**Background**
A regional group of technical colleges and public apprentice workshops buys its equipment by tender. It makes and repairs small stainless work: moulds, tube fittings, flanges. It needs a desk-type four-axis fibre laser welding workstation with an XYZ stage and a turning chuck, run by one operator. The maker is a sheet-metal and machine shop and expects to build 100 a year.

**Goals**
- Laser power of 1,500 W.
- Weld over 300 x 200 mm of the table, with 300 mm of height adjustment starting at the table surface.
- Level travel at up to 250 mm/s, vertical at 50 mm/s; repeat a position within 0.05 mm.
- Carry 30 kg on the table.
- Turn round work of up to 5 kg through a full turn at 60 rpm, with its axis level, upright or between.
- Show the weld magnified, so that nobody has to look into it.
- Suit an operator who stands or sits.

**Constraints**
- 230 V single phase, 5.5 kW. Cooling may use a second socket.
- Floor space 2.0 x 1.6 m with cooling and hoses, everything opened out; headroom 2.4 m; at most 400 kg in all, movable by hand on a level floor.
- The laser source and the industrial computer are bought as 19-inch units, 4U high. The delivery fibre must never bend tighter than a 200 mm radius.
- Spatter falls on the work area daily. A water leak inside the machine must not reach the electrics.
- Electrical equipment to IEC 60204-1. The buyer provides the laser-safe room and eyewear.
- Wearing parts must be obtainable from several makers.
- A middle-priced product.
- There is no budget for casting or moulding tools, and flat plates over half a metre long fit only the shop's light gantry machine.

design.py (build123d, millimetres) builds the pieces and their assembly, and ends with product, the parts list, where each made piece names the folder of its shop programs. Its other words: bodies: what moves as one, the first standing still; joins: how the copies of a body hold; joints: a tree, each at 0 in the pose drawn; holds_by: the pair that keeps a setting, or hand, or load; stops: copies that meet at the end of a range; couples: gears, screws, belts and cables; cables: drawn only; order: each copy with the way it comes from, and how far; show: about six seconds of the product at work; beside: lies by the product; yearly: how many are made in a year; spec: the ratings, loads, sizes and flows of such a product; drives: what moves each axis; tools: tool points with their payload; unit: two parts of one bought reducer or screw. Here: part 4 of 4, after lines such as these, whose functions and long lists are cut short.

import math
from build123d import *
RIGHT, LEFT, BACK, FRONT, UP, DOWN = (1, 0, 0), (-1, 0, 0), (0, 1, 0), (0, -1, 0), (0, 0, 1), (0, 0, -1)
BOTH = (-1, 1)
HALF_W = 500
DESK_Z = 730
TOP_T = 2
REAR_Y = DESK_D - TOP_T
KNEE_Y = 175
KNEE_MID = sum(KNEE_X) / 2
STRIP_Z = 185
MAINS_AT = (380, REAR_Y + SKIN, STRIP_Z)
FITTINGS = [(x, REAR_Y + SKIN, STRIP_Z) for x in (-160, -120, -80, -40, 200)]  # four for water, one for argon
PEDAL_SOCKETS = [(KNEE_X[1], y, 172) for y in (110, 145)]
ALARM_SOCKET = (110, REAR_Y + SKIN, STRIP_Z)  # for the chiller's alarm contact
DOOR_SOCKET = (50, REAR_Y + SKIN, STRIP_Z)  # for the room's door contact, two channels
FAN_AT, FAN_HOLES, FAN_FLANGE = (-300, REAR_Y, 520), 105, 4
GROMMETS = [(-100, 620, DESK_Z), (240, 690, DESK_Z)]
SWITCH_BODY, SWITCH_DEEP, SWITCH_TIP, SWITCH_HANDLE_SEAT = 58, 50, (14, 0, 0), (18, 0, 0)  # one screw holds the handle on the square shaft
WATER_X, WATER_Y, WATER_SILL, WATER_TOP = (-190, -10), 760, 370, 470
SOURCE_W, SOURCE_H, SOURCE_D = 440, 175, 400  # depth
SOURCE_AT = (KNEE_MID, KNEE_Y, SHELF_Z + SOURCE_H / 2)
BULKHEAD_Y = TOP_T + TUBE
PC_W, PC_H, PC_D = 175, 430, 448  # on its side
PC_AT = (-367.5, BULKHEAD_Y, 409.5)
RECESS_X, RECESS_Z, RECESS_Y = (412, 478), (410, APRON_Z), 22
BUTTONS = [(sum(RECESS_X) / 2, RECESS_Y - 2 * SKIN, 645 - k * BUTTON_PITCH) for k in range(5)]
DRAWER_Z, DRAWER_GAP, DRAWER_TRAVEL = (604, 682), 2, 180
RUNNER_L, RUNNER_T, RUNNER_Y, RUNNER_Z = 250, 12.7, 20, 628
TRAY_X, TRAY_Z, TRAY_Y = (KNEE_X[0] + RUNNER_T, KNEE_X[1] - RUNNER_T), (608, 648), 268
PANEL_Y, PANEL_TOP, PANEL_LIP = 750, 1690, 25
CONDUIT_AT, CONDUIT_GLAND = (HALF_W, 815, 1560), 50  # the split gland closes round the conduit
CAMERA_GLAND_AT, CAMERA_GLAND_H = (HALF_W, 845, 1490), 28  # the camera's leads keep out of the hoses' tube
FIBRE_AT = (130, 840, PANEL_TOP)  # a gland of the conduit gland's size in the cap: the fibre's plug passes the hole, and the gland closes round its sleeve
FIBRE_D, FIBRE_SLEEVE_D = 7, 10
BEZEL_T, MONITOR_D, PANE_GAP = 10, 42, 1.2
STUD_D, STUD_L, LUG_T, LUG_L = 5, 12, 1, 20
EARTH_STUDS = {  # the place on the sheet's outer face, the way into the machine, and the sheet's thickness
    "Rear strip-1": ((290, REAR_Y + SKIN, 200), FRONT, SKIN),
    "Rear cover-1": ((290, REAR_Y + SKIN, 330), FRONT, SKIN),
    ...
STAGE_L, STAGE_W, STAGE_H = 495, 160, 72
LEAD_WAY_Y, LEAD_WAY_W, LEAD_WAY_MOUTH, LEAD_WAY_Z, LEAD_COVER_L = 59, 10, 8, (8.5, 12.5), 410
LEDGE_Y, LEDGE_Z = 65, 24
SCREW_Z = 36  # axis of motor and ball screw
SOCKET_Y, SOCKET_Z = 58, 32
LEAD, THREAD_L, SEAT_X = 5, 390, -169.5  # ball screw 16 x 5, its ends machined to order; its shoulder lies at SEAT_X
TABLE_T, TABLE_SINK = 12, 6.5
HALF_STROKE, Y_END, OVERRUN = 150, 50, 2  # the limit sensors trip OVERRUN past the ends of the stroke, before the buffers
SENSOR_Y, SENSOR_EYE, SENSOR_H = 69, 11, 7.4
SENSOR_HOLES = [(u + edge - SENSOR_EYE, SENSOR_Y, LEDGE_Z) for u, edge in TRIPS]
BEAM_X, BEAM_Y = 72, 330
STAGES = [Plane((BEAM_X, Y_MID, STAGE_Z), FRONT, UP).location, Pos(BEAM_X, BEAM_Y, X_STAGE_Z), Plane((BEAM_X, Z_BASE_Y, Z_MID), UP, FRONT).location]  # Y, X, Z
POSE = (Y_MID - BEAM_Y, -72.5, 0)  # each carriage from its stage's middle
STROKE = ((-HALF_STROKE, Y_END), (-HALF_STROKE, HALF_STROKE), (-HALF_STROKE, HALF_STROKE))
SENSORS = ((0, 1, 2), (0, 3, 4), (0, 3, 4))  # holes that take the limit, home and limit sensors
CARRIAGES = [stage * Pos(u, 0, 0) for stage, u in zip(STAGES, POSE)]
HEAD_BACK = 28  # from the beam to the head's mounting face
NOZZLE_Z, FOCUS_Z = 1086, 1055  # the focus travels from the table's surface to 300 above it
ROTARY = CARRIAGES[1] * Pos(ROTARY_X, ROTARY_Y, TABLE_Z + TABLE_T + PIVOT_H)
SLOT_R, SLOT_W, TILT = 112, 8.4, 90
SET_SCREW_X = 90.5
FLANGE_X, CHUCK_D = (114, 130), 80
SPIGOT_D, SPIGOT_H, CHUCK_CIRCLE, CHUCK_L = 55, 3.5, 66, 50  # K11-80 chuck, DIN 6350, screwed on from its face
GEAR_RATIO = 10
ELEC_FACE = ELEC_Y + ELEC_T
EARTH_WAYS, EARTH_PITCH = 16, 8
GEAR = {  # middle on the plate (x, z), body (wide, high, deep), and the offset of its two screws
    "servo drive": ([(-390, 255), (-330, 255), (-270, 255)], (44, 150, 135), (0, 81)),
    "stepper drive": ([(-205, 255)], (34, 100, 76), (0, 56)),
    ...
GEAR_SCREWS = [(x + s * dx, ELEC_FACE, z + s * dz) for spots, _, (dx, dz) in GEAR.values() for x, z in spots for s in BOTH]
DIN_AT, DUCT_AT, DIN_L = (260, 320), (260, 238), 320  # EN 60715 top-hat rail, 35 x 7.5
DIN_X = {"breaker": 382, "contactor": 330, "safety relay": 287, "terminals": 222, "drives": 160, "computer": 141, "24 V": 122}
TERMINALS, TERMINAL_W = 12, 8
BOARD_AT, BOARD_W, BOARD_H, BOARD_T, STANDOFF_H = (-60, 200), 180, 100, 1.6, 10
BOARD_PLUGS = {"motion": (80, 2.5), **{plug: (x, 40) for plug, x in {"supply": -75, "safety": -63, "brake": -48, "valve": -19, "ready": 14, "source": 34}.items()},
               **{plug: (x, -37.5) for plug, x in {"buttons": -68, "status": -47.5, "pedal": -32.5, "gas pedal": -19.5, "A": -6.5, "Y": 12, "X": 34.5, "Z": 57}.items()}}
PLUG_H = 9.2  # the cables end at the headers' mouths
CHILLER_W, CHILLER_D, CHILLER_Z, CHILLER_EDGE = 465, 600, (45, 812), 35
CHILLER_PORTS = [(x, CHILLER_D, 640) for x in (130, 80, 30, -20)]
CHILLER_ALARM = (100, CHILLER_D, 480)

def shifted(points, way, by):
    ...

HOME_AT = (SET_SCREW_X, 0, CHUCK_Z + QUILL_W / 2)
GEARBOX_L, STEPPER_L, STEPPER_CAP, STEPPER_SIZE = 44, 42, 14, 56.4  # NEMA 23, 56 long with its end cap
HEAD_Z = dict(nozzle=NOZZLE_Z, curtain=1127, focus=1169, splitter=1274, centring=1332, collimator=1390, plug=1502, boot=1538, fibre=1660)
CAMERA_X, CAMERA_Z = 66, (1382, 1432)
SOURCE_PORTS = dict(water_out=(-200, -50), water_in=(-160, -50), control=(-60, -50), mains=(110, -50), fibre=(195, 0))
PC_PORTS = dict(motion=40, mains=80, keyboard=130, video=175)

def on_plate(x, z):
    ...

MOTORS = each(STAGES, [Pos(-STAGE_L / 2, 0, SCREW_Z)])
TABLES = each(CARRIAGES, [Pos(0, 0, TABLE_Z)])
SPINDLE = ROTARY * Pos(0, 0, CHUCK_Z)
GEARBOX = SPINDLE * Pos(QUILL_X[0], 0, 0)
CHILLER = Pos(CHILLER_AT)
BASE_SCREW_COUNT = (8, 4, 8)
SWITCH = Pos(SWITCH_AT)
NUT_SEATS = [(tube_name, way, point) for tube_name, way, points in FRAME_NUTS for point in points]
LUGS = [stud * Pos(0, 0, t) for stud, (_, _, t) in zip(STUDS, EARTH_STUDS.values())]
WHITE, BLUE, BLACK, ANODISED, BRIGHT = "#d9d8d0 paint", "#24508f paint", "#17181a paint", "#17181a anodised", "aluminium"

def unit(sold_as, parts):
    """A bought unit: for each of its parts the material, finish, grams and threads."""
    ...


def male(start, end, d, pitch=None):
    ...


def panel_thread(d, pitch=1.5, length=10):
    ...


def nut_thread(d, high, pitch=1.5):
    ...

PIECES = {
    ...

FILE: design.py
    **unit("levelling castor 80F, plate 90 x 90, 500 kg",
           {"Castor body": ("aluminium", "#d8d4c0 paint", 850), "Castor wheel": ("PA6", "black plastic", 110), "Castor adjuster": ("PA6", "#8a4418 plastic", 60), "Castor pad": ("rubber", "black rubber", 120)}),
    **unit("rubber grommet for a 60 mm hole, 2 mm panel", {"Desk grommet": ("rubber", "black rubber", 9)}),
    **unit("cable gland M25", {"Mains gland": ("PA6", "black plastic", 16, panel_thread(25))}),
    **unit("gland lock nut M25 x 1.5", {"Mains gland nut": ("PA6", "black plastic", 3, nut_thread(25, 6))}),
    **unit("split cable gland M25, insert for two 3 mm leads", {"Camera gland": ("PA6", "black plastic", 20, panel_thread(25))}),
    **unit("split conduit gland M50", {"Conduit gland": ("PA6", "black plastic", 70, panel_thread(CONDUIT_GLAND))}),
    **unit("split cable gland M50 with strain relief, insert for 10 mm", {"Fibre gland": ("PA6", "black plastic", 70, panel_thread(CONDUIT_GLAND))}),
    **unit("gland lock nut M50 x 1.5", {"Conduit gland nut": ("PA6", "black plastic", 10, nut_thread(CONDUIT_GLAND, 7))}),
    **unit("bulkhead push-in fitting M16 x 1.5", {"Bulkhead fitting": ("brass", "nickel", 35, panel_thread(16))}),
    **unit("panel socket GX16, 4 pins, 5 A", {"Door socket": ("zinc", "nickel", 12, male((0, 0, 0), (0, 0, 11.5), 16, 1))}),
    **unit("panel socket GX16, 3 pins, 7 A", {"Signal socket": ("zinc", "nickel", 12, male((0, 0, 0), (0, 0, 11.5), 16, 1))}),
    **unit("panel nut M16 x 1", {"Signal socket nut": ("brass", "nickel", 1.4, nut_thread(16, 2, 1))}),
    **unit("panel nut M16 x 1.5", {"Panel nut": ("brass", "nickel", 7, nut_thread(16, 5))}),
    **unit("fan 120 x 25, 24 V 4 W", {"Cabinet fan": ("PBT", "black plastic", 170)}),
    **unit("AC servo drive 400 W, 230 V, 2.8 A, 8.4 A peak, with ready, alarm and brake outputs", {"Servo drive": ("aluminium", "#30343a paint", 850)}),
    **unit("microstepping stepper drive 24 V 4 A, with alarm output", {"Stepper drive": ("aluminium", BLACK, 280)}),
    **unit("enclosed power supply 24 V 350 W, 14.6 A, on its two mounting brackets", {"Power supply": ("aluminium", BRIGHT, 760)}),
    **unit("mains filter 250 V 30 A", {"Mains filter": ("steel", "tin", 450)}),
    **unit("argon solenoid valve 2/2, 24 V 5 W", {"Gas valve": ("brass", "brass", 300)}),  # the flow is set at the cylinder's regulator
    **unit("earth bar, 16 screw clamps for 6 mm2", {"Earth bar": ("brass", "brass", 140)}),
    **unit("DIN rail 35 x 7.5, 320 long", {"DIN rail": ("steel", "zinc steel", 105)}),
    **unit("slotted wiring duct 34 x 40, 320 long", {"Wiring duct": ("PVC", "grey plastic", 70)}),
    **unit("circuit breaker 2-pole C32, 230 V, DIN clip", {"Circuit breaker": ("PA6", "white plastic", 220)}),
    **unit("circuit breaker 1-pole C10, 230 V, DIN clip", {"Drive breaker": ("PA6", "white plastic", 110)}),
    **unit("circuit breaker 1-pole C6, 230 V, DIN clip", {"Control breaker": ("PA6", "white plastic", 110)}),
    **unit("circuit breaker 1-pole C6, 24 V DC, DIN clip", {"Low-voltage breaker": ("PA6", "white plastic", 110)}),
    **unit("contactor 32 A, coil 24 V, DIN clip", {"Contactor": ("PA6", "grey plastic", 480)}),
    **unit("two-channel safety relay 24 V, with signal contact, DIN clip", {"Safety relay": ("PA6", "yellow plastic", 190)}),
    **unit("terminal row 12 x 6 mm2, DIN clip", {"Terminal row": ("PA6", "grey plastic", 220)}),
    **unit("dual-temperature water chiller for 1500 W, 230 V, on its own cord",
           {"Chiller frame": ("steel", "#22348a paint", 11000), "Chiller door": ("steel", "#c8c8c4 paint", 3000), "Chiller side": ("steel", "#c8c8c4 paint", 3000), "Chiller back": ("steel", "#c8c8c4 paint", 2500),
            "Chiller lid": ("steel", "#c8c8c4 paint", 1500), "Chiller fan guard": ("steel", BLACK, 900), "Chiller fan": ("steel", BLACK, 2500), "Chiller works": ("steel", "dark grey paint", 34000),
            "Chiller castor": ("PA6", "black plastic", 250), "Chiller controller": ("ABS", "black plastic", 250), "Chiller display": ("glass", "#8cb0e8 plastic", 40),
            "Chiller gauge": ("steel", "chrome", 110), "Chiller latch": ("zinc", "chrome", 90)}),
}


# ---- Names of copies
def n(name, count=1, group=0):
    """The names of one group of count copies."""
    return [f"{name}-{group * count + k + 1}" for k in range(count)]


def one(*names):
    return [f"{name}-1" for name in names]


def parts_of(name, **counts):
    """All parts of the bought unit that name belongs to."""
    return [copy for part, entry in PIECES.items() if entry.get("bought") == PIECES[name]["bought"] for copy in n(part, counts.get(part.split()[-1], 1))]


def of_stage(k, counts):
    return [copy for name, count in counts.items() for copy in n(name, count, k)]


def motor_part(k, part):
    return f"Servo {part}-{k + 1}" if k < 2 else f"Brake servo {part}-1"


def stage_screws(k):
    first = sum(BASE_SCREW_COUNT[:k])
    return [f"Stage screw-{first + i + 1}" for i in range(BASE_SCREW_COUNT[k])]


def stage_body(k):
    counts = {"Stage base": 1, "Stage dowel": 2, "Profile rail": 2, "Rail screw": 16, "Fixed support": 1, "Fixed bearing outer ring": 2, "Bearing retainer": 1, "Retainer screw": 4,
              "Floating support": 1, "Floating bearing outer ring": 1, "Support screw": 6, "Limit sensor": 3, "Sensor screw": 3, "Motor plate": 1, "End plate": 1, "End screw": 8,
              "Lead cover": 1, "Motor plate dowel": 2, "Rubber buffer": 2, "Sensor socket": 1, "Motor screw": 4, "Stage cover": 1, "Stage cover screw": 4}
    return of_stage(k, counts) + stage_screws(k) + [motor_part(k, part) for part in ("flange", "stator", "encoder")]


def carriage_body(k):
    return of_stage(k, {"Carriage": 1, "Rail block": 4, "Ball nut": 1, "Nut housing": 1, "Flange screw": 4, "Block screw": 16, "Housing screw": 4, "Sensor flag": 1, "Flag screw": 2,
                        "Table dowel": 2, "Table screw": 4})


def screw_body(k):
    return of_stage(k, {"Ball screw": 1, "Fixed bearing inner ring": 2, "Bearing lock nut": 1, "Floating bearing inner ring": 1, "Circlip": 1, "Coupling": 1}) + [motor_part(k, "rotor")]


def spot(frame, point=(0, 0, 0)):
    return tuple(round(v, 3) for v in (frame * Pos(point)).position)


def heading(frame, way):
    return tuple(round(b - a, 3) for a, b in zip(spot(frame), spot(frame, way)))


AXES = ("Y", "X", "Z")
CARRIER = ("frame", "Y table", "frame")
MOVED = ("Y table", "X table", "Z head")
HEAD_PARTS = parts_of("Head nozzle", lens=2)
DIN_DEVICES = one("Circuit breaker", "Contactor", "Safety relay", "Terminal row", "Drive breaker", "Control breaker", "Low-voltage breaker")
CHILLER_PARTS = parts_of("Chiller frame", side=2, castor=4, gauge=2)
BODIES = {
    "frame": one("Base plate"),
    "Y table": carriage_body(0) + one("Saddle") + stage_body(1),
    "X table": carriage_body(1) + one("Fixture plate", "Rotary foot") + n("Rotary foot screw", 6) + n("Rotary dowel", 2) + n("Cheek", 2) + n("Cheek screw", 4),
    "Z head": carriage_body(2) + one("Z saddle", "Arm", "Head plate") + n("Arm screw", 8) + n("Arm dowel", 4) + n("Head screw", 4) + n("Head dowel", 2) + HEAD_PARTS,
    "cradle": one("Cradle", "Spindle housing", "Lip seal", "Home sensor", "Gearbox housing", "Stepper stator", "Stepper end cap")
    + of_stage(0, {"Pivot screw": 2, "Clamp washer": 2, "Clamp screw": 2, "Cradle screw": 4, "Spindle bearing outer ring": 2, "Bore circlip": 2, "Gearbox screw": 4}),
    "chuck": one("Spindle", "Spindle spacer", "Spindle nut", "Set screw", "Chuck body", "Gearbox output") + n("Chuck jaw", 3) + n("Chuck screw", 3) + n("Spindle bearing inner ring", 2),
    "A rotor": one("Stepper rotor"),
    **{f"{axis} screw": screw_body(k) for k, axis in enumerate(AXES)},
    "drawer": one("Drawer tray", "Drawer front", "Drawer pull", "Keyboard") + n("Pull screw", 2) + n("Pull nut", 2) + n("Moving runner", 2) + n("Tray screw", 4),
}


def joined(kind, first, others):
    return [[first, other, kind] for other in others]


# All welds are MIG, stitched on the skins; frame, back panel, column and drawer are powder coated after welding.
JOINS = [
    *[j for side in (0, 1) for j in joined("weld", f"Bottom rail-{side + 1}", n("Post", 3, side) + n("Cross rail", 2) + ["Plate rail-1", f"Castor plate-{side + 1}", f"Castor plate-{side + 3}"])],
    *[j for side in (0, 1) for j in joined("weld", f"Top rail-{side + 1}", n("Post", 3, side) + ["Cross rail-6"])],
    *[j for k in range(3) for j in joined("weld", f"Cross rail-{k + 3}", [f"Post-{k + 1}", f"Post-{k + 4}", f"Frame pad-{k + 1}"])],
    *[j for bearer in n("Top bearer", 2) for j in joined("weld", bearer, ["Cross rail-3", "Cross rail-4"])],
    *joined("weld", "Plate rail-2", ["Post-2", "Post-5", "Source shelf-1"]),
    *joined("weld", "Front face-1", ["Bottom rail-1", "Bottom rail-2", "Cross rail-6", "Knee liner-1", "Button pan-1", "Bulkhead-1"]),
    *joined("weld", "Knee liner-1", ["Cross rail-1", "Source shelf-1"]),
    *joined("weld", "Computer tray-1", ["Cross rail-1", "Plate rail-1"]),
    *joined("weld", "Floor-1", ["Cross rail-1", "Cross rail-2", "Bottom rail-1", "Bottom rail-2"]),
    *joined("weld", "Rear strip-1", ["Cross rail-2", "Post-3", "Post-6"]),
    *joined("weld", "Bulkhead-1", ["Cross rail-6"]),
    *joined("weld", "Water duct-1", one("Floor", "Rear strip")),
    *joined("weld", "Switch bracket-1", ["Post-6", "Top rail-2"]),
    *joined("weld", "Back panel-1", ["Panel cap-1"] + n("Panel foot", 2)),
    *joined("weld", "Column tube-1", one("Column foot", "Column pad")),
    *joined("weld", "Drawer tray-1", one("Drawer front")),
    # A rivet nut grips by its folded neck, and a clinch nut or stud by the sheet's flow into its undercut
    *[[tube_name, f"Frame nut-{k + 1}", "crimp"] for k, (tube_name, _, _) in enumerate(NUT_SEATS)],
    *[j for side in (0, 1) for j in joined("crimp", f"Top rail-{side + 1}", n("Panel bolt nut", 2, side))],
    *[[sheet, f"Earth stud-{k + 1}", "press"] for k, sheet in enumerate(EARTH_STUDS)],
    *joined("press", "Knee liner-1", n("Rack nut", 4)),
    *joined("press", "Bulkhead-1", n("Rack nut", 4, 1)),
    *joined("press", "Back panel-1", n("Cover nut", 8)),
    *joined("press", "Desk top-1", n("Desk top stud", 6)),
    *joined("press", "Drip tray-1", n("Drip tray nut", 4)),
    *[j for k, seat in enumerate(one("Base plate", "Saddle", "Column pad")) for j in joined("press", seat, n("Stage dowel", 2, k))],
    *[j for k in range(3) for seat, pin in (("Stage base", "Motor plate dowel"), ("Carriage", "Table dowel")) for j in joined("press", f"{seat}-{k + 1}", n(pin, 2, k))],
    *[j for seat, pin, count in (("Base plate", "Column", 2), ("Arm", "Arm", 4), ("Head plate", "Head", 2), ("Rotary foot", "Rotary", 2)) for j in joined("press", f"{seat}-1", n(f"{pin} dowel", count))],
    *[[f"Lead cover-{k}", f"Stage base-{k}", "snap"] for k in (1, 2, 3)],
    *[j for k in range(3) for j in joined("clamp", f"Coupling-{k + 1}", [f"Ball screw-{k + 1}", motor_part(k, "rotor")])],
    *[[f"Circlip-{k}", f"Ball screw-{k}", "snap"] for k in (1, 2, 3)],
    *joined("press", "Spindle housing-1", one("Lip seal") + n("Spindle bearing outer ring", 2)),
    *joined("snap", "Spindle housing-1", n("Bore circlip", 2)),
    *joined("snap", "DIN rail-1", DIN_DEVICES),
    *joined("snap", "Desk top-1", n("Desk grommet", 2)),
    # Parts of bought units, held as their makers hold them: the screens lie behind their bezels, the grips turn, the wheels roll and the pads screw down
    *[[f"{name} screen-1", f"{name} monitor-1", "glue"] for name in ("Main", "Camera")],
    *[[f"Selector grip-{k}", f"Selector body-{k}", "press"] for k in (1, 2)],
    *[[f"Castor {a}-{k}", f"Castor {b}-{k}", "press"] for k in (1, 2, 3, 4) for a, b in (("wheel", "body"), ("pad", "body"), ("adjuster", "pad"))],
    *joined("rests", "Keyboard-1", one("Drawer tray")),
]


# ---- Order of assembly
def put(names, way, travel=100):
    return {"put": names, "from": way, "travel": travel}


def along(names, *moves):
    return {"put": names, "path": [tuple(move) for move in moves]}


def group(name, steps, way, travel):
    return [{"group": name, "steps": steps}, put([f"@{name}"], way, travel)]


def stage_steps(k):
    """A stage is built and run in on the bench, and goes onto the machine whole."""
    up, motor_end, far_end = (heading(STAGES[k], way) for way in (UP, LEFT, RIGHT))

    def own(name, count=1):
        return n(name, count, k)

    def ring(name, index):
        return [f"{name} inner ring-{index}", f"{name} outer ring-{index}"]

    post = [put(one("Buffer stud"), motor_end, 20), put(one("Buffer post"), motor_end, 20)] if k == 0 else []
    on_the_bench = [
        {"put": own("Stage base")}, put(own("Motor plate dowel", 2), motor_end, 30), put(own("Limit sensor", 3), up, 60), put(own("Sensor screw", 3), up, 60), put(own("Lead cover"), up, 60),
        put(own("Profile rail", 2), up, 60), put(own("Rail screw", 16), up, 60), put(own("Rail block", 4), far_end, 420),
        {"group": f"{AXES[k]} fixed support", "steps": [
            {"put": own("Fixed support")}, put(ring("Fixed bearing", 2 * k + 2), motor_end, 30), put(ring("Fixed bearing", 2 * k + 1), motor_end, 30),
            put(own("Bearing retainer"), motor_end, 20), put(own("Retainer screw", 4), motor_end, 20)]},
        *group(f"{AXES[k]} ball screw", [
            {"put": own("Ball screw") + own("Ball nut")}, put(own("Nut housing"), motor_end, 300), put(own("Flange screw", 4), far_end, 300),
            put([f"@{AXES[k]} fixed support"], motor_end, 60), put(own("Bearing lock nut"), motor_end, 40), put(own("Coupling"), motor_end, 30),
            put(ring("Floating bearing", k + 1), far_end, 20), put(own("Circlip"), far_end, 10), put(own("Floating support"), far_end, 30)], up, 80),
        put(own("Support screw", 6), up, 60),
        *group(f"{AXES[k]} carriage", [{"put": own("Carriage")}, put(own("Table dowel", 2), up, 30), put(own("Sensor flag"), far_end, 60), put(own("Flag screw", 2), far_end, 20)], up, 60),
        put(own("Block screw", 16), up, 50), put(own("Housing screw", 4), up, 40),
        *group(f"{AXES[k]} motor plate", [{"put": own("Motor plate")}, put(own("Rubber buffer", 2)[:1], far_end, 20), put(own("Sensor socket"), motor_end, 20)], motor_end, 40),
        put(own("End screw", 8)[:4], motor_end, 30),
        *group(f"{AXES[k]} end plate", [{"put": own("End plate")}, *post, put(own("Rubber buffer", 2)[1:], motor_end, 20)], far_end, 140),
        put(own("End screw", 8)[4:], far_end, 30),
        put([motor_part(k, part) for part in ("flange", "stator", "rotor", "encoder")], motor_end, 40), put(own("Motor screw", 4), motor_end, 180),
    ]
    return [
        put(own("Stage dowel", 2), up, 30), *group(f"{AXES[k]} stage", on_the_bench, up, 100), put(stage_screws(k), up, 100),
        put(own("Stage cover"), up, 40), put(own("Stage cover screw", 4), up, 20),
    ]


def earthed(sheet):
    """A sheet, then its earth stud, lug and nut."""
    k, way = list(EARTH_STUDS).index(sheet) + 1, EARTH_STUDS[sheet][1]
    return [{"put": [sheet]}, put([f"Earth stud-{k}"], tuple(-w for w in way), 20), put([f"Earth lug-{k}"], way, 20), put([f"Earth nut-{k}"], way, 20)]


def sides(name, count, travel=30):
    return [put(n(name, count, k), way, travel) for k, way in enumerate((LEFT, RIGHT))]


def faces(name, count, travel=30):
    return [put(n(name, count, k), way, travel) for k, way in enumerate((FRONT, BACK))]


OVER_STRIP = (0, -20, 0), (0, 0, 100), (0, 200, 0)
ORDER = [
    {"put": one("Bottom rail")}, put(n("Cross rail", 2) + one("Plate rail"), RIGHT), put(["Bottom rail-2"], RIGHT), put(n("Post", 6), UP),
    put(["Plate rail-2"], UP, 400), put([f"Cross rail-{k}" for k in (3, 4, 5)], UP), put(n("Top rail", 2), UP),
    put(n("Frame pad", 3) + n("Top bearer", 2), UP), put(n("Castor plate", 4), DOWN, 50), put(one("Floor"), DOWN, 50), put(one("Switch bracket"), RIGHT, 30),
    along(one("Water duct"), (0, 0, 45), (0, 200, 0)), put(one("Computer tray"), FRONT, 600), put(one("Source shelf"), FRONT, 600),
    *group("bulkhead", [{"put": one("Bulkhead")}, put(n("Rack nut", 4, 1), BACK, 20)], FRONT, 100), put(["Cross rail-6"], UP),
    *group("knee liner", [{"put": one("Knee liner")}, put(n("Rack nut", 4), BACK, 20)], FRONT, 250),
    *group("front face", [{"put": one("Front face")}, put(one("Button pan"), BACK, 50)], FRONT, 100),
    *group("rear strip", earthed("Rear strip-1")[:2], BACK, 100), put(n("Panel bolt nut", 4), UP, 20),
    *[put([f"Frame nut-{k + 1}" for k, (_, face, _) in enumerate(NUT_SEATS) if face == way], way, 20) for way in (LEFT, RIGHT, BACK)],
    put([f"Castor {part}-{k}" for k in (1, 2, 3, 4) for part in ("body", "wheel", "adjuster", "pad")], DOWN, 50), put(n("Castor screw", 16), DOWN, 100),
    *[put([f"Fixed runner-{k}", f"Moving runner-{k}"], FRONT, 300) for k in (1, 2)], *sides("Runner screw", 3, 20),
    *group("drawer", [{"put": one("Drawer tray")}, put(one("Drawer front"), FRONT, 30), put(one("Drawer pull"), FRONT, 30), put(n("Pull screw", 2), FRONT, 20),
                      put(n("Pull nut", 2), BACK, 20), put(one("Keyboard"), UP, 60)], FRONT, 300),
    put(n("Tray screw", 2), RIGHT, 20), put(n("Tray screw", 2, 1), LEFT, 20),
    put(one("Button plate"), FRONT, 40), put(parts_of("Stop button body") + n("Selector body", 2) + n("Selector grip", 2) + parts_of("Start button body") + parts_of("Reset button body"), FRONT, 50),
    put(n("Contact block", 5), BACK, 30),
    put(n("Signal socket", 2), RIGHT, 20), put(n("Signal socket nut", 2), LEFT, 20),
    put(one("Mains gland") + n("Bulkhead fitting", 5), BACK, 30), along(one("Mains gland nut") + n("Panel nut", 5) + ["Signal socket-3", "Door socket-1"], *OVER_STRIP),
    put(["Signal socket nut-3", "Signal socket nut-4"], BACK, 20), *[along([name], *OVER_STRIP) for name in one("Earth lug", "Earth nut")],
    {"group": "electrical plate", "steps": [
        {"put": one("Electrical plate")}, put(n("Servo drive", 3) + one("Stepper drive", "Power supply", "Mains filter", "Gas valve", "Earth bar", "DIN rail", "Wiring duct"), BACK),
        put(n("Switchgear screw", len(GEAR_SCREWS)) + n("Duct screw", 4) + n("Standoff", 6), BACK, 160),
        put(one("Interface board"), BACK), put(n("Board screw", 6), BACK), put(DIN_DEVICES, BACK)]},
    along(["@electrical plate"], (0, 20, 0), (0, 0, 45), (1000, 0, 0)), put(n("Plate screw", 6), BACK, 160),
    *group("drip tray", [{"put": one("Drip tray")}, put(n("Drip tray nut", 2), RIGHT, 20), put(n("Drip tray nut", 2, 1), LEFT, 20)], BACK, 350), *sides("Drip tray screw", 2),
    put(one("Main switch"), LEFT, 40), put(parts_of("Main switch plate"), RIGHT, 40), put(n("Main switch screw", 4) + one("Handle screw"), RIGHT, 40),
    put(parts_of("Laser source", handle=2), FRONT, 650), put(parts_of("Computer", handle=2), FRONT, 550), put(n("Rack screw", 8), FRONT, 60),
    put(one("Base plate"), UP), put(n("Base plate screw", 6), UP, 40), *group("desk top", [*earthed("Desk top-1"), put(n("Desk top stud", 6), UP, 20)], UP, 100),
    *[along(n("Desk top nut", 3, k), (0, 0, -70), (80 * s, 0, 0)) for k, s in enumerate(BOTH)], put(n("Desk grommet", 2), UP, 20), put(n("Column dowel", 2), UP, 30),
    *group("column", [{"put": one("Column foot")}, put(one("Column tube"), UP), put(one("Column pad"), FRONT)], UP, 100), put(n("Column screw", 4), UP, 60),
    *group("back panel", [*earthed("Back panel-1")[:2], put(n("Cover nut", 8), FRONT, 20), put(one("Panel cap"), UP, 20), put(n("Panel foot", 2), DOWN, 20),
                          *earthed("Back panel-1")[2:]], FRONT, 250),
    *[along(n("Panel bolt", 2, k), (0, 0, 80), (-60 * s, 0, 0), (0, 200, 0)) for k, s in enumerate(BOTH)],
    put(parts_of("Main monitor") + parts_of("Camera monitor"), FRONT), put(n("Monitor screw", 8), BACK, 50),
    put(one("Conduit gland", "Camera gland"), RIGHT, 30), put(one("Conduit gland nut") + ["Mains gland nut-2"], LEFT, 20),
    *stage_steps(0), *stage_steps(2), put(one("Saddle"), UP, 40), put(n("Table screw", 4), UP, 30),
    *stage_steps(1), put(one("Fixture plate"), UP, 40), put(n("Table screw", 4, 1), UP, 30),
    {"group": "cradle", "steps": [
        {"put": one("Spindle housing")}, put(one("Bore circlip"), LEFT, 30), put(["Bore circlip-2"], RIGHT, 30),
        put(["Spindle bearing inner ring-1", "Spindle bearing outer ring-1"], LEFT, 40), put(one("Spindle spacer"), RIGHT, 40),
        put(["Spindle bearing inner ring-2", "Spindle bearing outer ring-2"], RIGHT, 40),
        put(one("Lip seal"), RIGHT, 20), put(one("Spindle"), RIGHT, 60), put(one("Spindle nut"), LEFT, 30), put(parts_of("Gearbox housing"), LEFT, 50), put(n("Gearbox screw", 4), LEFT, 130),
        put(one("Set screw"), UP, 50), put(one("Home sensor"), UP, 40), put(one("Cradle"), DOWN, 40), put(n("Cradle screw", 4), DOWN, 50)]},
    *group("rotary unit", [
        {"put": one("Rotary foot")}, put(n("Rotary dowel", 2), DOWN, 30), *faces("Cheek", 1), *faces("Cheek screw", 2), put(["@cradle"], UP, 160),
        *faces("Pivot screw", 1, 40), *faces("Clamp washer", 1), *faces("Clamp screw", 1, 40),
        put(one("Chuck body") + n("Chuck jaw", 3), RIGHT, 30), put(n("Chuck screw", 3), RIGHT, 70)], UP, 100),
    put(n("Rotary foot screw", 6), UP, 200),
    *group("arm", [{"put": one("Arm")}, put(n("Arm dowel", 2), BACK, 30), put(one("Z saddle"), BACK, 30), put(n("Arm screw", 4), BACK, 30), put(n("Arm dowel", 2, 1), FRONT, 30),
                   *group("head plate", [{"put": one("Head plate")}, put(n("Head dowel", 2), FRONT, 30)], FRONT, 30), put(n("Arm screw", 4, 1), FRONT, 30)], FRONT, 100),
    put(n("Table screw", 4, 2), FRONT, 40), put(HEAD_PARTS, FRONT), put(n("Head screw", 4), BACK, 40),
    put(one("Fibre gland"), UP, 30), put(["Conduit gland nut-2"], DOWN, 20),
    put(one("Panel cover"), BACK), put(n("Panel cover screw", 8), BACK, 30),
    *group("rear cover", [*earthed("Rear cover-1"), put(one("Cabinet fan"), FRONT, 30), put(n("Fan screw", 4), BACK, 30),
                          *[along(n("Fan nut", 2, k), (0, -8, 0), (30 * s, 0, 0)) for k, s in enumerate(BOTH)]], BACK, 100), put(n("Rear screw", 4), BACK, 30),
    *group("left side", earthed("Side panel-1"), LEFT, 60), *group("right side", earthed("Right side panel-1"), RIGHT, 80), *sides("Side screw", 6),
    put(CHILLER_PARTS, LEFT, 300),
]


# ---- Cables and hoses
def fixed(d, *corners, body="frame"):
    """Points and directions of a run that is laid straight from corner to corner, with bends of five diameters' radius."""
    corners = [Vector(c) for c in corners]
    legs = [b - a for a, b in zip(corners, corners[1:])]
    points = [(corners[0], legs[0])]
    for k, (corner, before, after) in enumerate(zip(corners[1:], legs, legs[1:])):
        room = min(before.length * (0.95 if k == 0 else 0.48), after.length * (0.95 if k == len(legs) - 2 else 0.48))
        cut = min(5 * d * math.tan(math.radians(before.get_angle(after) / 2)), room)
        points += [(corner - before.normalized() * cut, before), (corner + after.normalized() * cut, after)]
    points.append((corners[-1], legs[-1]))
    return [[body, [round(v, 1) for v in p], [round(v, 3) for v in way.normalized()]] for p, way in points]


def free(body, *points, by=(0, 0, 0)):
    """Points and directions of a hanging run; by lays it beside its neighbour."""
    return [[body, shifted([p], by, 1)[0], way] for p, way in points]


def arc(centre, radius, first, second, angles, drift=0):
    """Points and directions of an arc whose angles count from the first way toward the second; drift leads it back by so much a degree."""
    first, second, (start, end) = Vector(first).normalized(), Vector(second).normalized(), angles
    steps, points = math.ceil((end - start) / 20), []
    for k in range(steps + 1):
        turn = (end - start) * k / steps
        cos, sin = math.cos(math.radians(start + turn)), math.sin(math.radians(start + turn))
        point = Vector(centre) + (first * cos + second * sin) * radius + Vector(BACK) * drift * turn
        way = (second * cos - first * sin) * math.radians(radius) + Vector(BACK) * drift
        points.append(["frame", [round(v, 2) for v in point], [round(v, 4) for v in way.normalized()]])
    return points


def cable(d, *runs, finish="black rubber"):
    return {"d": d, "finish": finish, "through": [point for run in runs for point in run]}


def laid(d, *corners, finish="black rubber"):
    return cable(d, fixed(d, *corners), finish=finish)


def socket(kind, k, level, aside=0):
    """The face of a drive's socket; level 1 is the supply, 0 the motor, -1 encoder and control."""
    spots, (_, high, deep), _ = GEAR[kind]
    return spots[k][0] + aside, ELEC_FACE + deep + 10, spots[k][1] + level * high / 3


def board_pin(plug, aside=0):
    x, y = BOARD_PLUGS[plug]
    return spot(on_plate(*BOARD_AT), (x + aside, y, STANDOFF_H + BOARD_T + PLUG_H))


def source_port(name):
    x, z = SOURCE_PORTS[name]
    return SOURCE_AT[0] + x, KNEE_Y + SOURCE_D + 14, SOURCE_AT[2] + z


def pc_port(name, aside=0):
    return PC_AT[0] + 30, BULKHEAD_Y + PC_D + 10, PC_AT[2] + PC_PORTS[name] + aside


def terminal(k, high=1):
    """Ways 0 to 2 are 0 V, 3 to 8 are 24 V, 9 to 11 are mains."""
    return DIN_X["terminals"] + (k - (TERMINALS - 1) / 2) * TERMINAL_W, ELEC_FACE + 30, DIN_AT[1] + 18 * high


def earth_way(k):
    [(x, z)], (_, _, deep), _ = GEAR["earth bar"]
    return x + (k - (EARTH_WAYS - 1) / 2) * EARTH_PITCH, ELEC_FACE + deep, z


def switch_pole(aside):
    return spot(SWITCH, (-TOP_T - SWITCH_DEEP / 2, aside, -SWITCH_BODY / 2))


def pole(device, aside, high):
    y, z = {"contactor": (70, 30), "safety relay": (98, 38)}.get(device, (56, 32))
    return DIN_X[device] + aside, ELEC_FACE + y, DIN_AT[1] + high * z


def at_depth(point, y):
    return point[0], y, point[2]


def jumper(d, start, end, y, finish="black rubber", via=()):
    """Out of one face that looks to the rear, across at depth y by way of corners (x, z), and into another."""
    return laid(d, start, at_depth(start, y), *[(x, y, z) for x, z in via], at_depth(end, y), end, finish=finish)


def drop(top, level, y, end):
    """Corners from a hole in the desk top down to a socket; they pass the drip tray on the nearer side."""
    under_tray = WATER_X[0] < end[0] < WATER_X[1]
    lane = min((WATER_X[0] - 15, WATER_X[1] + 15), key=lambda x: abs(x - top[0])) if under_tray else end[0]
    return top, (top[0], top[1], level), (lane, y, level - 50), *[(lane, y, end[2] + 90)] * under_tray, at_depth(end, y), end


def grommet(k, dx, dy, z=DESK_Z + 10):
    return GROMMETS[k][0] + dx, GROMMETS[k][1] + dy, z

def sensor_leads(k):
    """From each sensor down its notch and along the covered groove to the socket."""
    leads = []
    for aside, hole in zip((3.1, 0, -3.1), SENSORS[k]):
        x, lane, low = SENSOR_HOLES[hole][0] - 8, LEAD_WAY_Y + aside, LEAD_WAY_Z[0] + 1.6
        corners = [(x, SENSOR_Y, LEDGE_Z + 4), (x - 5, SENSOR_Y, LEDGE_Z + 3), (x - 8, SENSOR_Y + 1, low), (x - 24, lane, low), (-222, lane, low), (-229, SOCKET_Y, SOCKET_Z), (-238, SOCKET_Y, SOCKET_Z)]
        leads.append(cable(3, fixed(3, *[spot(STAGES[k], c) for c in corners], body=CARRIER[k])))
    return leads


def table_loop(by):
    """The loops under the X stage, from its motor to the left grommet."""
    return free("Y table", ((-292, 392, 822), (0.3, 0, -1)), ((-250, 392, 780), RIGHT), ((-205, 400, 805), (1, 0.5, 0.4)), ((-150, 425, 806), (1, -0.2, -0.3)), by=by) \
        + free("frame", ((-85, 400, 752), (1, 0.1, 0)), ((-42, 470, 775), (0, 1, 0.3)), ((-85, 585, 790), (-0.4, 1, -0.3)), by=by)


SLEEVE = "#a04428 plastic"  # silicone-coated glass fibre, 0.5 thick, against spatter


def sleeved(d, *runs):
    """A cable, and the sleeve on it as far as its last run, which lies in the desk."""
    return [cable(d, *runs), cable(d + 1, *runs[:-1], runs[-1][:1], finish=SLEEVE)]


def from_table(d, start, by, corners):
    return sleeved(d, start, table_loop(by), fixed(d, *corners))


INLINE_PLUG = free("Y table", *[(point, (-20, 4, -55)) for point in ((-272, 386, 955), (-292, 390, 900))])  # the rotary unit's motor is unplugged here
ROTARY_SLACK = [((-196, 495, 1042), (-0.1, 1, -0.25)), ((-228, 540, 1008), (-0.6, 0, -0.8)), ((-250, 490, 980), (-0.1, -1, 0)), ((-260, 420, 985), (-0.15, -1, 0))]  # X draws this loop out
CONDUIT_D = 18  # slit; it holds the head's two water hoses and the camera's leads
CONDUIT_MOUTH = ((40, 348, 1600), (0.3, 0.2, 1))
CONDUIT = free("Z head", ((112, 400, 1696), (1, 0.8, 0)), ((182, 470, 1642), (0.6, 0.6, -0.9))) \
    + free("frame", ((283, 570, 1508), (1, 1, 0)), ((378, 675, 1640), (0.45, 0.5, 0.8)), ((475, 770, 1712), (1, 0.6, 0.1)), ((612, 815, 1640), DOWN), ((HALF_W + 32, *CONDUIT_AT[1:]), LEFT))
# A closed tube, sealed into the conduit's gland, leads the head's two hoses down into the water duct
HOSE_TUBE_D, HOSE_TUBE_TURN = 20, 12  # it turns at radius 60, and the hoses with it
HOSE_TUBE = [(402, 815, 1560), (402, 820, 620), (-100, 838, 540), (-100, 838, 430)]
# The fibre bears no bend under radius 200, so it keeps out of the conduit's loops and stands in an arch of its own
BOOT_TIP = (BEAM_X, BEAM_Y, HEAD_Z["fibre"])
ARCH_Z = HEAD_Z["fibre"] + HALF_STROKE + 7  # the straight legs below it take up the stroke of Z
SLEEVE_END = (*FIBRE_AT[:2], PANEL_TOP - 10)  # a slit PA12 tube 10 x 8, held in the boot and the gland, keeps the arch standing
COIL_R, COIL_ENTRY, COIL_DRIFT = 220, 55, 0.06  # the spare fibre lies behind the column


def from_head(d, start, corners):
    """A lead from the head through the conduit, out of its slit and through the camera's gland into the back panel."""
    x, y, z = CAMERA_GLAND_AT
    return cable(d, free("Z head", *start, CONDUIT_MOUTH), CONDUIT[:-1], free("frame", ((x + CAMERA_GLAND_H, y, z), LEFT)), fixed(d, (x - 15, y, z), *corners))


def water_from_head(k, *start):
    """A hose from the head through the conduit, its gland and the closed tube, and down the duct to its fitting."""
    return cable(6, free("Z head", *start, CONDUIT_MOUTH), CONDUIT, fixed(HOSE_TUBE_TURN, (HALF_W - 15, *CONDUIT_AT[1:]), *HOSE_TUBE, *down_the_duct(k, 830, 330)), finish=RED)


def fibre_arch():
    """Up from the boot, over in a half circle, and down through the gland in the cap."""
    front, back = Vector(*BOOT_TIP[:2], ARCH_Z), Vector(*FIBRE_AT[:2], ARCH_Z)
    return free("Z head", (BOOT_TIP, UP)) + arc((front + back) / 2, (front - back).length / 2, front - back, UP, (0, 180)) + free("frame", (SLEEVE_END, DOWN))


def fibre_coil():
    """On from the sleeve's end: a bend to the right, the spare coil, and down the riser into the source."""
    bend = Vector(SLEEVE_END) + Vector(RIGHT) * COIL_R
    coil = bend + Vector(LEFT).rotate(Axis.Y, -COIL_ENTRY) * 2 * COIL_R + Vector(BACK) * COIL_DRIFT * COIL_ENTRY
    to_riser = Vector(0.1, 0, 1).normalized()
    return arc(bend, COIL_R, LEFT, DOWN, (0, COIL_ENTRY), COIL_DRIFT)[1:] + arc(coil, COIL_R, RIGHT, DOWN, (-COIL_ENTRY, 360), COIL_DRIFT)[1:] \
        + arc(Vector(source_port("fibre")) + to_riser * COIL_R, COIL_R, BACK, -to_riser, (0, 90))


def to_button(k, end, lane):
    x, _, z = BUTTONS[k]
    return laid(4, (x, RECESS_Y + 44, z), (x, 110, z), (lane, 150, z - 20 if k == 0 else z), (lane, 720, 450 + 8 * k), at_depth(end, 720), end)


def to_terminal(k, high, y):
    return at_depth(terminal(k, high), y), terminal(k, high)


def earth_wire(k, way, *corners):
    """From the barrel of a lug to its own clamp of the earth bar."""
    return laid(4, spot(LUGS[k], (LUG_L, 0, 3.2)), spot(LUGS[k], (LUG_L + 30, 0, 12)), *corners, at_depth(earth_way(way), corners[-1][1]), earth_way(way), finish=EARTH_WIRE)


def hose(k):
    x, y, z = spot(CHILLER, CHILLER_PORTS[k])
    far, (fx, fy, fz) = 1180 - 25 * k, FITTINGS[k]
    return laid(12, (x, y + 22, z), (x, far, z), (x + 60, far, 60 + 20 * k), (fx - 120, far - 60, 60 + 20 * k), (fx, far - 80, fz), (fx, fy + 26, fz), finish=("#2a5cb0 plastic", RED)[k % 2])


def inlet(k):
    return shifted([FITTINGS[k]], FRONT, 10)[0]


def down_the_duct(k, y, z):
    """The corners of a hose that comes in at height z, down to its fitting."""
    return (FITTINGS[k][0], y, z), at_depth(inlet(k), y), inlet(k)


RED, CLEAR_HOSE, BLUE_WIRE, EARTH_WIRE = "#e0382c plastic", "#dcdcd8 plastic", "#2a5cb0 plastic", "#7aa82c plastic"
SUPPLY_X, SUPPLY_Y = 54, ELEC_FACE + 20
FILTER_Y, VALVE_X, VALVE_Y = ELEC_FACE + 40, GEAR["valve"][0][0][0], ELEC_FACE + 60
OVER_TRAY = WATER_TOP + 30
MONITOR_BACK = PANEL_Y + MONITOR_D

# Rails and what hangs on them:
# - 230 V, 32 A: cord 3 x 4 mm2 through the rear gland, 40 A main switch, C32 breaker, filter, terminal row.
# - Earth: the bar is screwed to the bare electrical plate. One clamp each takes the cord, filter, source, computer, supply, the three servo drives, 0 V,
#   and the studs on the frame, rear cover, side panels, desk top and back panel; the servos are earthed through their power cables.
# - 230 V behind the main switch, through the C6 control breaker: computer (1.1 A), 24 V supply (1.8 A).
# - 230 V through the contactor: laser source (20 A), and through the C10 drive breaker three servo drives (2.8 A out, 8.4 A peak each).
#   Each servo has a power and an encoder cable to its drive; the Z power cable also holds the brake's pair.
# - 24 V, through the C6 low-voltage breaker to the terminal row, 5 A in all: stepper drive (through the contactor's auxiliary pole), safety relay, interface board,
#   both monitors, camera and lamp, fan.
# - Interface board: nine stage sensors (three to a socket and trunk), the A home sensor, selectors, buttons and two pedals go through optocouplers to the motion card.
#   So do the safety relay's signal contact and the four drives' alarm outputs in series: when either opens, the card ends its program and drops its outputs.
#   The weld pedal is a changeover: it counts as pressed only while one contact is closed and the other open, so a crushed or cut lead doesn't fire.
# - The board's three relays are fed through the safety relay. The Z drive's own brake output works the brake's (0.3 A), and the card the argon valve's (0.2 A).
#   Laser enable needs both the card and the servo drives' ready outputs in series. The chiller's alarm contact lies in the source's interlock.
# - Stop button and the room's door contact, in series: two channels to the safety relay, which drops the contactor; drives and laser lose power and the Z brake closes. The reset button arms it again;
#   brake and laser stay off until the card has enabled the drives anew.
# - Motion card: step, direction and enable to the four drives; modulation and 0 to 10 V to the source through the interface board.
# - Water: one loop through the source; the other through fibre plug, centring body, focus body and the centring body's second passage.
# Each cable holds all the cores of its way. The hanging loops are drawn through fixed points, and the reducers and plugs at the ends of hoses and leads are left out
CABLES = [
    laid(12, (MAINS_AT[0] + 60, 1250, 6), (MAINS_AT[0], 1080, 6), (MAINS_AT[0], 990, STRIP_Z), (MAINS_AT[0], 802, STRIP_Z), (*switch_pole(14)[:2], 340), switch_pole(14)),
    laid(8, switch_pole(-14), (*switch_pole(-14)[:2], 440), at_depth(pole("breaker", 0, 1), 720), pole("breaker", 0, 1)),
    jumper(8, pole("breaker", 0, -1), (380, FILTER_Y, 180), 690), jumper(8, (320, FILTER_Y, 180), terminal(11, -1), 688), jumper(8, terminal(11), pole("contactor", 0, 1), 710),
    laid(4, (MAINS_AT[0], 850, STRIP_Z), at_depth(MAINS_AT, 770), at_depth(earth_way(15), 690), earth_way(15), finish=EARTH_WIRE),
    jumper(4, earth_way(14), (350, FILTER_Y, 165), 650, EARTH_WIRE), jumper(4, earth_way(11), shifted([source_port("mains")], DOWN, 7)[0], 735, EARTH_WIRE),
    jumper(3, earth_way(8), terminal(0, -1), 650, EARTH_WIRE), jumper(3, earth_way(4), (SUPPLY_X, SUPPLY_Y, 335), 635, EARTH_WIRE),
    jumper(3, earth_way(3), pc_port("mains", 9), 690, EARTH_WIRE, [(80, OVER_TRAY)]), *[jumper(3, earth_way(k), socket("servo drive", k, 1, 10), 752 - 6 * k, EARTH_WIRE) for k in range(3)],
    earth_wire(0, 13, (290, 800, 165), (250, 720, 165)), earth_wire(1, 12, (260, 820, 290), (200, 740, 220)),
    earth_wire(2, 5, (-440, 700, OVER_TRAY), (90, 700, OVER_TRAY)), earth_wire(3, 10, (460, 680, 410), (150, 680, 410)),
    earth_wire(4, 6, (-230, 800, 640), (-180, 790, OVER_TRAY + 20), (100, 720, OVER_TRAY + 20)), earth_wire(5, 9, (420, 825, 790), (420, 825, 620), (130, 700, 420)),
    jumper(5, terminal(9), pole("computer", 0, 1), 665), jumper(5, pole("computer", -4, -1), (SUPPLY_X, SUPPLY_Y, 350), 650),
    jumper(6, pole("computer", 4, -1), pc_port("mains"), 680, via=[(100, OVER_TRAY)]), jumper(10, pole("contactor", 12, -1), source_port("mains"), 760),
    jumper(6, pole("contactor", -12, -1), pole("drives", 0, 1), 725), *[jumper(6, pole("drives", 6 * k - 6, -1), socket("servo drive", k, 1), 752 - 7 * k) for k in range(3)],
    jumper(5, (SUPPLY_X, SUPPLY_Y, 320), pole("24 V", 0, 1), 645, RED), jumper(5, pole("24 V", 0, -1), terminal(3, -1), 655, RED), jumper(4, (SUPPLY_X, SUPPLY_Y, 305), terminal(0), 660, BLUE_WIRE),
    jumper(4, terminal(8), pole("contactor", 17, 1), 730, RED), jumper(4, pole("contactor", -17, 1), socket("stepper drive", 0, 1), 745, RED),
    jumper(3, terminal(7), pole("safety relay", -5, 1), 700, RED), jumper(3, pole("safety relay", 5, -1), pole("contactor", -10, 1), 690, BLUE_WIRE),
    jumper(4, terminal(4, -1), board_pin("supply"), 680, RED), jumper(3, pole("safety relay", -5, -1), board_pin("safety"), 700, BLUE_WIRE),
    jumper(3, pole("safety relay", 0, -1), board_pin("status", -2), 710, BLUE_WIRE),
    *[laid(2, terminal(k, -1), at_depth(terminal(k, -1), 820), (terminal(k)[0], 820, FAN_AT[2] + dz), (FAN_AT[0] + 58, 820, FAN_AT[2] + dz), (FAN_AT[0] + 58, REAR_Y - 25, FAN_AT[2] + dz), finish=colour)
      for k, dz, colour in ((5, 2, RED), (2, -2, BLUE_WIRE))],
    jumper(3, board_pin("valve"), (VALVE_X - 10, VALVE_Y, 188), 660, BLUE_WIRE), jumper(3, board_pin("brake", -2), socket("servo drive", 2, 0, 9), 735, BLUE_WIRE),
    # The Z drive's brake output, and the chains of the drives' alarm and ready outputs
    jumper(3, board_pin("brake", 4), socket("servo drive", 2, -1, 2), 730, BLUE_WIRE), jumper(3, board_pin("ready"), socket("servo drive", 0, -1, -12), 745, BLUE_WIRE),
    jumper(3, board_pin("status", 4), socket("stepper drive", 0, -1, 6), 690, BLUE_WIRE), jumper(3, socket("stepper drive", 0, -1, -6), socket("servo drive", 2, -1, 12), 725, BLUE_WIRE),
    *[jumper(4, socket("servo drive", k, -1, 12), socket("servo drive", k + 1, -1, -12), 728, BLUE_WIRE) for k in range(2)],
    jumper(5, board_pin("source"), source_port("control"), 650, via=[(source_port("control")[0], 260)]), jumper(8, board_pin("motion"), pc_port("motion", -10), 745, "grey plastic", [(-230, 260)]),
    *[jumper(5, socket("servo drive", k, -1, 8), pc_port("motion", 5 * k), 745 + 8 * k, "grey plastic") for k in range(3)],
    jumper(5, socket("stepper drive", 0, -1), pc_port("motion", -4), 735, "grey plastic"),
    # The stop button's return runs by way of the door socket
    to_button(0, at_depth(DOOR_SOCKET, REAR_Y - 7.5), 415), jumper(4, at_depth(DOOR_SOCKET, REAR_Y - 7.5), pole("safety relay", 3, 1), 715, BLUE_WIRE),
    to_button(0, pole("safety relay", 5, 1), 420), to_button(4, pole("safety relay", 0, 1), 445), *[to_button(k, board_pin("buttons", 4 * k - 10), 420 + 5 * k) for k in (1, 2, 3, 4)],
    *[laid(4, (x + 9, y, z), (x + 40, y, z), (x + 40, 300, 440), (x + 40, 700, 440), at_depth(board_pin(plug), 700), board_pin(plug)) for plug, (x, y, z) in zip(("pedal", "gas pedal"), PEDAL_SOCKETS)],
    cable(3, free("drawer", ((-100, 180, TRAY_Z[0] + 10), BACK), ((-100, 262, TRAY_Z[0] + 30), BACK)),  # the drawer draws the bight behind it out
          free("frame", ((70, 370, 625), BACK), ((-120, 470, 625), (-1, 0.5, -0.1)), ((-280, 570, 560), LEFT), (pc_port("keyboard"), FRONT))),
    laid(6, (-280, MONITOR_BACK, 1100), (-280, 828, 1100), (-280, 812, 700), (-290, 800, 584.5), at_depth(pc_port("video"), 700), pc_port("video")),
    laid(4, (-255, MONITOR_BACK, 1100), (-255, 822, 1100), (-255, 800, 620), (150, 780, OVER_TRAY), *to_terminal(3, 1, 690)),
    laid(4, (350, MONITOR_BACK, 1170), (350, 822, 1170), (350, 800, 620), (240, 770, 400), *to_terminal(4, 1, 700)),
    # Y motor, encoder and sensors
    laid(7, spot(MOTORS[0], (-79, 42, 0)), (190, 614, 767), grommet(1, 0, -12, 790), *drop(grommet(1, 0, -12, 690), 600, 815, socket("servo drive", 0, 0))[1:]),
    laid(6, spot(MOTORS[0], (-118, 40, 0)), (180, 653, 767), grommet(1, -12, 0, 785), *drop(grommet(1, -12, 0, 690), 590, 805, socket("servo drive", 0, -1, -7))[1:]),
    laid(5, spot(STAGES[0], (-STAGE_L / 2 - 30, SOCKET_Y, SOCKET_Z)), (130, 592, 763), (220, 592, 763), grommet(1, 12, -4, 780), *drop(grommet(1, 12, -4, 690), 570, 720, board_pin("Y"))[1:]),
    # Z motor, encoder and sensors
    laid(8, spot(MOTORS[2], (-115, 42, 0)), (-20, 699, 884.5), (-40, 690, 810), grommet(0, 0, 16, 790), *drop(grommet(0, 0, 16, 690), 600, 765, socket("servo drive", 2, 0, -5))[1:]),
    laid(6, spot(MOTORS[2], (-154, 40, 0)), (-5, 699, 845.5), (-25, 680, 795), grommet(0, 12, 12, 780), *drop(grommet(0, 12, 12, 690), 590, 755, socket("servo drive", 2, -1, -7))[1:]),
    laid(5, spot(STAGES[2], (-STAGE_L / 2 - 30, SOCKET_Y, SOCKET_Z)), (14, 703, 925), (5, 725, 800), grommet(0, -12, 14, 775), *drop(grommet(0, -12, 14, 690), 570, 700, board_pin("Z"))[1:]),
    # X motor, encoder and sensors; A motor and home sensor
    *from_table(7, free("Y table", (spot(MOTORS[1], (-79, 42, 0)), BACK), ((-278, 408, 850), (-1, 0, -0.3))), (0, 8, 0), drop(grommet(0, 0, -2), 610, 795, socket("servo drive", 1, 0))),
    *from_table(6, free("Y table", (spot(MOTORS[1], (-118, 40, 0)), BACK)), (0, 4, 7), drop(grommet(0, 10, -4), 580, 785, socket("servo drive", 1, -1, -7))),
    *sleeved(5, free("Y table", (spot(STAGES[1], (-STAGE_L / 2 - 30, SOCKET_Y, SOCKET_Z)), LEFT), ((-228, 392, 826), DOWN)), table_loop((0, 0, -6))[2:], fixed(5, *drop(grommet(0, -10, -4), 560, 690, board_pin("X")))),
    *from_table(8, free("cradle", (spot(GEARBOX, (-GEARBOX_L - STEPPER_L - STEPPER_CAP / 2, 0, STEPPER_SIZE / 2 + 6)), UP), ((-184, 328, 1076), (-0.1, 1, -0.15))) + free("Y table", *ROTARY_SLACK) + INLINE_PLUG,
               (0, -4, 0), drop(grommet(0, -4, -14), 600, 720, socket("stepper drive", 0, 0))),
    cable(15, INLINE_PLUG, finish="nickel"),
    *from_table(3, free("cradle", (spot(ROTARY, shifted([HOME_AT], UP, 8)[0]), UP), ((-110, 300, 1088), LEFT), ((-188, 360, 1080), (-0.2, 1, -0.2)))
               + free("Y table", *ROTARY_SLACK, by=(-6, 8, 6)) + free("Y table", ((-290, 396, 895), (-0.1, -0.2, -1))),
               (0, -8, 5), drop(grommet(0, 8, -14), 550, 680, board_pin("A"))),
    *[lead for k in range(3) for lead in sensor_leads(k)],
    # Head: fibre, conduit, water, camera and argon
    cable(FIBRE_D, fibre_arch(), fibre_coil(), finish="grey steel"), cable(FIBRE_SLEEVE_D, fibre_arch(), finish="grey plastic"),
    cable(CONDUIT_D, free("Z head", CONDUIT_MOUTH), CONDUIT),
    cable(HOSE_TUBE_D, fixed(HOSE_TUBE_TURN, (HALF_W + 8, *CONDUIT_AT[1:]), *HOSE_TUBE), finish="grey plastic"),
    water_from_head(0, ((BEAM_X - 16, BEAM_Y, HEAD_Z["boot"] + 4), UP)),
    water_from_head(3, ((BEAM_X - 37, BEAM_Y - 8, HEAD_Z["centring"] + 22), (-1, 0, 0.6)), ((10, 326, 1492), UP)),
    cable(6, free("Z head", ((BEAM_X + 16, BEAM_Y, HEAD_Z["boot"] + 4), UP), ((60, 356, 1574), LEFT), ((16, 344, 1502), DOWN), ((BEAM_X - 37, BEAM_Y + 12, HEAD_Z["centring"] + 38), (1, 0, -0.8))), finish=RED),
    cable(5, free("Z head", ((BEAM_X + 33, BEAM_Y - 14, HEAD_Z["centring"] + 8), RIGHT), ((BEAM_X + 46, BEAM_Y - 30, HEAD_Z["centring"] + 26), UP), ((BEAM_X + 33, BEAM_Y - 14, HEAD_Z["centring"] + 44), LEFT)), finish=RED),
    cable(6, free("Z head", ((BEAM_X + 44, BEAM_Y, HEAD_Z["focus"] + 22), RIGHT), ((172, 335, 1217), UP), ((135, 385, 1292), (-0.5, 0.4, 1)), ((BEAM_X + 10, BEAM_Y + HEAD_BACK + 10, HEAD_Z["centring"] + 30), FRONT)), finish=CLEAR_HOSE),
    cable(6, free("Z head", ((BEAM_X - 37, BEAM_Y + 12, HEAD_Z["centring"] + 12), (-1, 0, -1)), ((BEAM_X - 54, BEAM_Y + 8, 1292), DOWN), ((BEAM_X - 40, BEAM_Y, HEAD_Z["focus"] + 70), (1, 0, -0.8))), finish=CLEAR_HOSE),
    from_head(3, [((BEAM_X + CAMERA_X + 10, BEAM_Y, CAMERA_Z[1] + 26), UP), ((85, 356, 1564), (-1, 0, 0.4))], [(380, 845, 1490), (380, 835, 1230), (380, MONITOR_BACK, 1230)]),
    from_head(3, [((BEAM_X + CAMERA_X - 10, BEAM_Y, CAMERA_Z[1] + 26), UP), ((85, 360, 1537), (-0.8, 0, 1))], [(425, 845, 1490), (415, 790, 620), (260, 775, 390), *to_terminal(5, 1, 710)]),
    cable(8, free("Z head", ((BEAM_X + 33, BEAM_Y, NOZZLE_Z + 24), RIGHT), ((128, 380, 1152), (0, 1, 0.8)), ((150, 520, 1214), (0.3, 1, 0.1)), ((176, 625, 1210), (0.05, 1, -0.2))), free("frame", ((174, 715, 1140), (0, 0.2, -1)), ((168, 720, 1000), (0.15, 0, -1)), ((192, 705, 860), (0.15, 0, -1))),
          fixed(8, grommet(1, 0, 12), grommet(1, 0, 12, 600), (VALVE_X + 10, 702, 180), (VALVE_X + 10, VALVE_Y, 180)), finish=RED),
    laid(8, inlet(4), at_depth(inlet(4), 720), (VALVE_X - 5, 680, 172), (VALVE_X - 5, VALVE_Y, 172), finish=BLUE_WIRE),
    # Chiller: the source's loop, the head's loop, its alarm contact and its own cord
    laid(5, spot(CHILLER, CHILLER_ALARM), at_depth(spot(CHILLER, CHILLER_ALARM), 1060), (-640, 1060, 20), (ALARM_SOCKET[0], 1000, 20), at_depth(ALARM_SOCKET, 960), at_depth(ALARM_SOCKET, REAR_Y + 2)),
    jumper(4, at_depth(ALARM_SOCKET, REAR_Y - 7.5), shifted([source_port("control")], RIGHT, 6)[0], 770),
    laid(9, spot(CHILLER, (-110, CHILLER_D + 22, 200)), spot(CHILLER, (-110, CHILLER_D + 120, 200)), spot(CHILLER, (-110, CHILLER_D + 160, 5)), spot(CHILLER, (-60, CHILLER_D + 280, 5))),
    *[hose(k) for k in range(4)],
    *[laid(12, source_port(port), *down_the_duct(k, 815, source_port(port)[2]), finish=colour) for port, k, colour in (("water_out", 1, RED), ("water_in", 2, BLUE_WIRE))],
]

THRUST = 1.27 * 2 * math.pi * 0.9 / (LEAD / 1000)  # N, from the servo's rated torque
PLATE_TOP = spot(TABLES[1], (0, 0, TABLE_T))
TO_BEAM = BEAM_Y - spot(ROTARY)[1]

product = {
    "name": "Four-axis fibre laser welding workstation, 1500 W, with XYZ stage and rotary chuck",
    "yearly": 100,
    "pieces": PIECES,
    "bodies": BODIES,
    "joins": JOINS,
    "joints": [
        *[{"name": axis, "type": "slide", "on": CARRIER[k], "moves": MOVED[k], "at": spot(CARRIAGES[k], (0, 0, SCREW_Z)), "axis": heading(STAGES[k], RIGHT),
           "range": [end - POSE[k] for end in STROKE[k]]} for k, axis in enumerate(AXES)],
        *[{"name": f"{axis} screw", "type": "hinge", "on": CARRIER[k], "moves": f"{axis} screw", "at": spot(STAGES[k], (SEAT_X, 0, SCREW_Z)), "axis": heading(STAGES[k], RIGHT)} for k, axis in enumerate(AXES)],
        {"name": "tilt", "type": "hinge", "on": "X table", "moves": "cradle", "at": spot(ROTARY), "axis": FRONT, "range": [0, TILT], "holds_by": ["Clamp washer-1", "Cheek-1"]},
        {"name": "A", "type": "hinge", "on": "cradle", "moves": "chuck", "at": spot(SPINDLE, (SET_SCREW_X, 0, 0)), "axis": RIGHT, "range": [-360, 360]},
        {"name": "A rotor", "type": "hinge", "on": "cradle", "moves": "A rotor", "at": spot(SPINDLE), "axis": RIGHT},
        {"name": "drawer", "type": "slide", "on": "frame", "moves": "drawer", "at": (KNEE_MID, RUNNER_Y, RUNNER_Z), "axis": FRONT, "range": [0, DRAWER_TRAVEL],
         "holds_by": one("Moving runner", "Fixed runner")},
    ],
    "stops": [
        {"joint": "tilt", "at": 0, "between": one("Cradle", "Rotary foot")},
        {"joint": "tilt", "at": TILT, "between": one("Clamp screw", "Cheek")},
        {"joint": "drawer", "at": 0, "between": one("Moving runner", "Fixed runner")},
        {"joint": "drawer", "at": DRAWER_TRAVEL, "between": one("Moving runner", "Fixed runner")},
    ],
    "couples": [
        *[{"follows": f"{axis} screw", "drive": axis, "ratio": -360 / LEAD, "between": [f"Ball screw-{k + 1}", f"Ball nut-{k + 1}"], "unit": True} for k, axis in enumerate(AXES)],
        {"follows": "A rotor", "drive": "A", "ratio": GEAR_RATIO, "between": one("Stepper rotor", "Gearbox output"), "unit": True},
    ],
    # A: half the stepper's holding torque, through the gearbox at 90%.
    "drives": [
        *[{"joint": axis, "by": [motor_part(k, "stator"), motor_part(k, "rotor")], "rated": round(THRUST, -2), "peak": round(2.5 * THRUST, -2), "speed": (250, 250, 50)[k], "brake": axis == "Z"}
          for k, axis in enumerate(AXES)],
        {"joint": "A", "by": one("Stepper stator", "Stepper rotor"), "rated": 5.4, "peak": 10, "speed": 360, "brake": False},
    ],
    "tools": [
        {"on": "Head nozzle-1", "at": (BEAM_X, BEAM_Y, NOZZLE_Z), "payload_kg": 0},
        {"on": "Fixture plate-1", "at": PLATE_TOP, "payload_kg": 30},
        {"on": "Chuck body-1", "at": spot(SPINDLE, (FLANGE_X[1] + CHUCK_L, 0, 0)), "payload_kg": 5},
    ],
    "cables": CABLES,
    "order": ORDER,
    "show": [
        {"move": {"X": 60, "Y": -TO_BEAM, "Z": 60}, "seconds": 0.8},
        {"move": {"X": -10, "Z": -20}, "seconds": 0.8},
        {"move": {"A": 360}, "seconds": 1.6, "steady": True},
        {"move": {"X": -70, "Y": 60, "Z": -110}, "seconds": 0.8},
        {"move": {"Y": -90}, "seconds": 0.8, "steady": True},
        {"move": {"Z": 110}, "seconds": 0.8},
        {"move": {"X": 200, "Y": 0, "tilt": 45}, "seconds": 1.0},
        {"move": {"X": 0, "Z": 0, "tilt": 0, "A": 0}, "seconds": 1.0},
    ],
    "beside": CHILLER_PARTS,  # a machine of its own on the floor, joined by four hoses and a lead
    "spec": {"grams": 275000, "volts": 230, "watts": 5500},
}
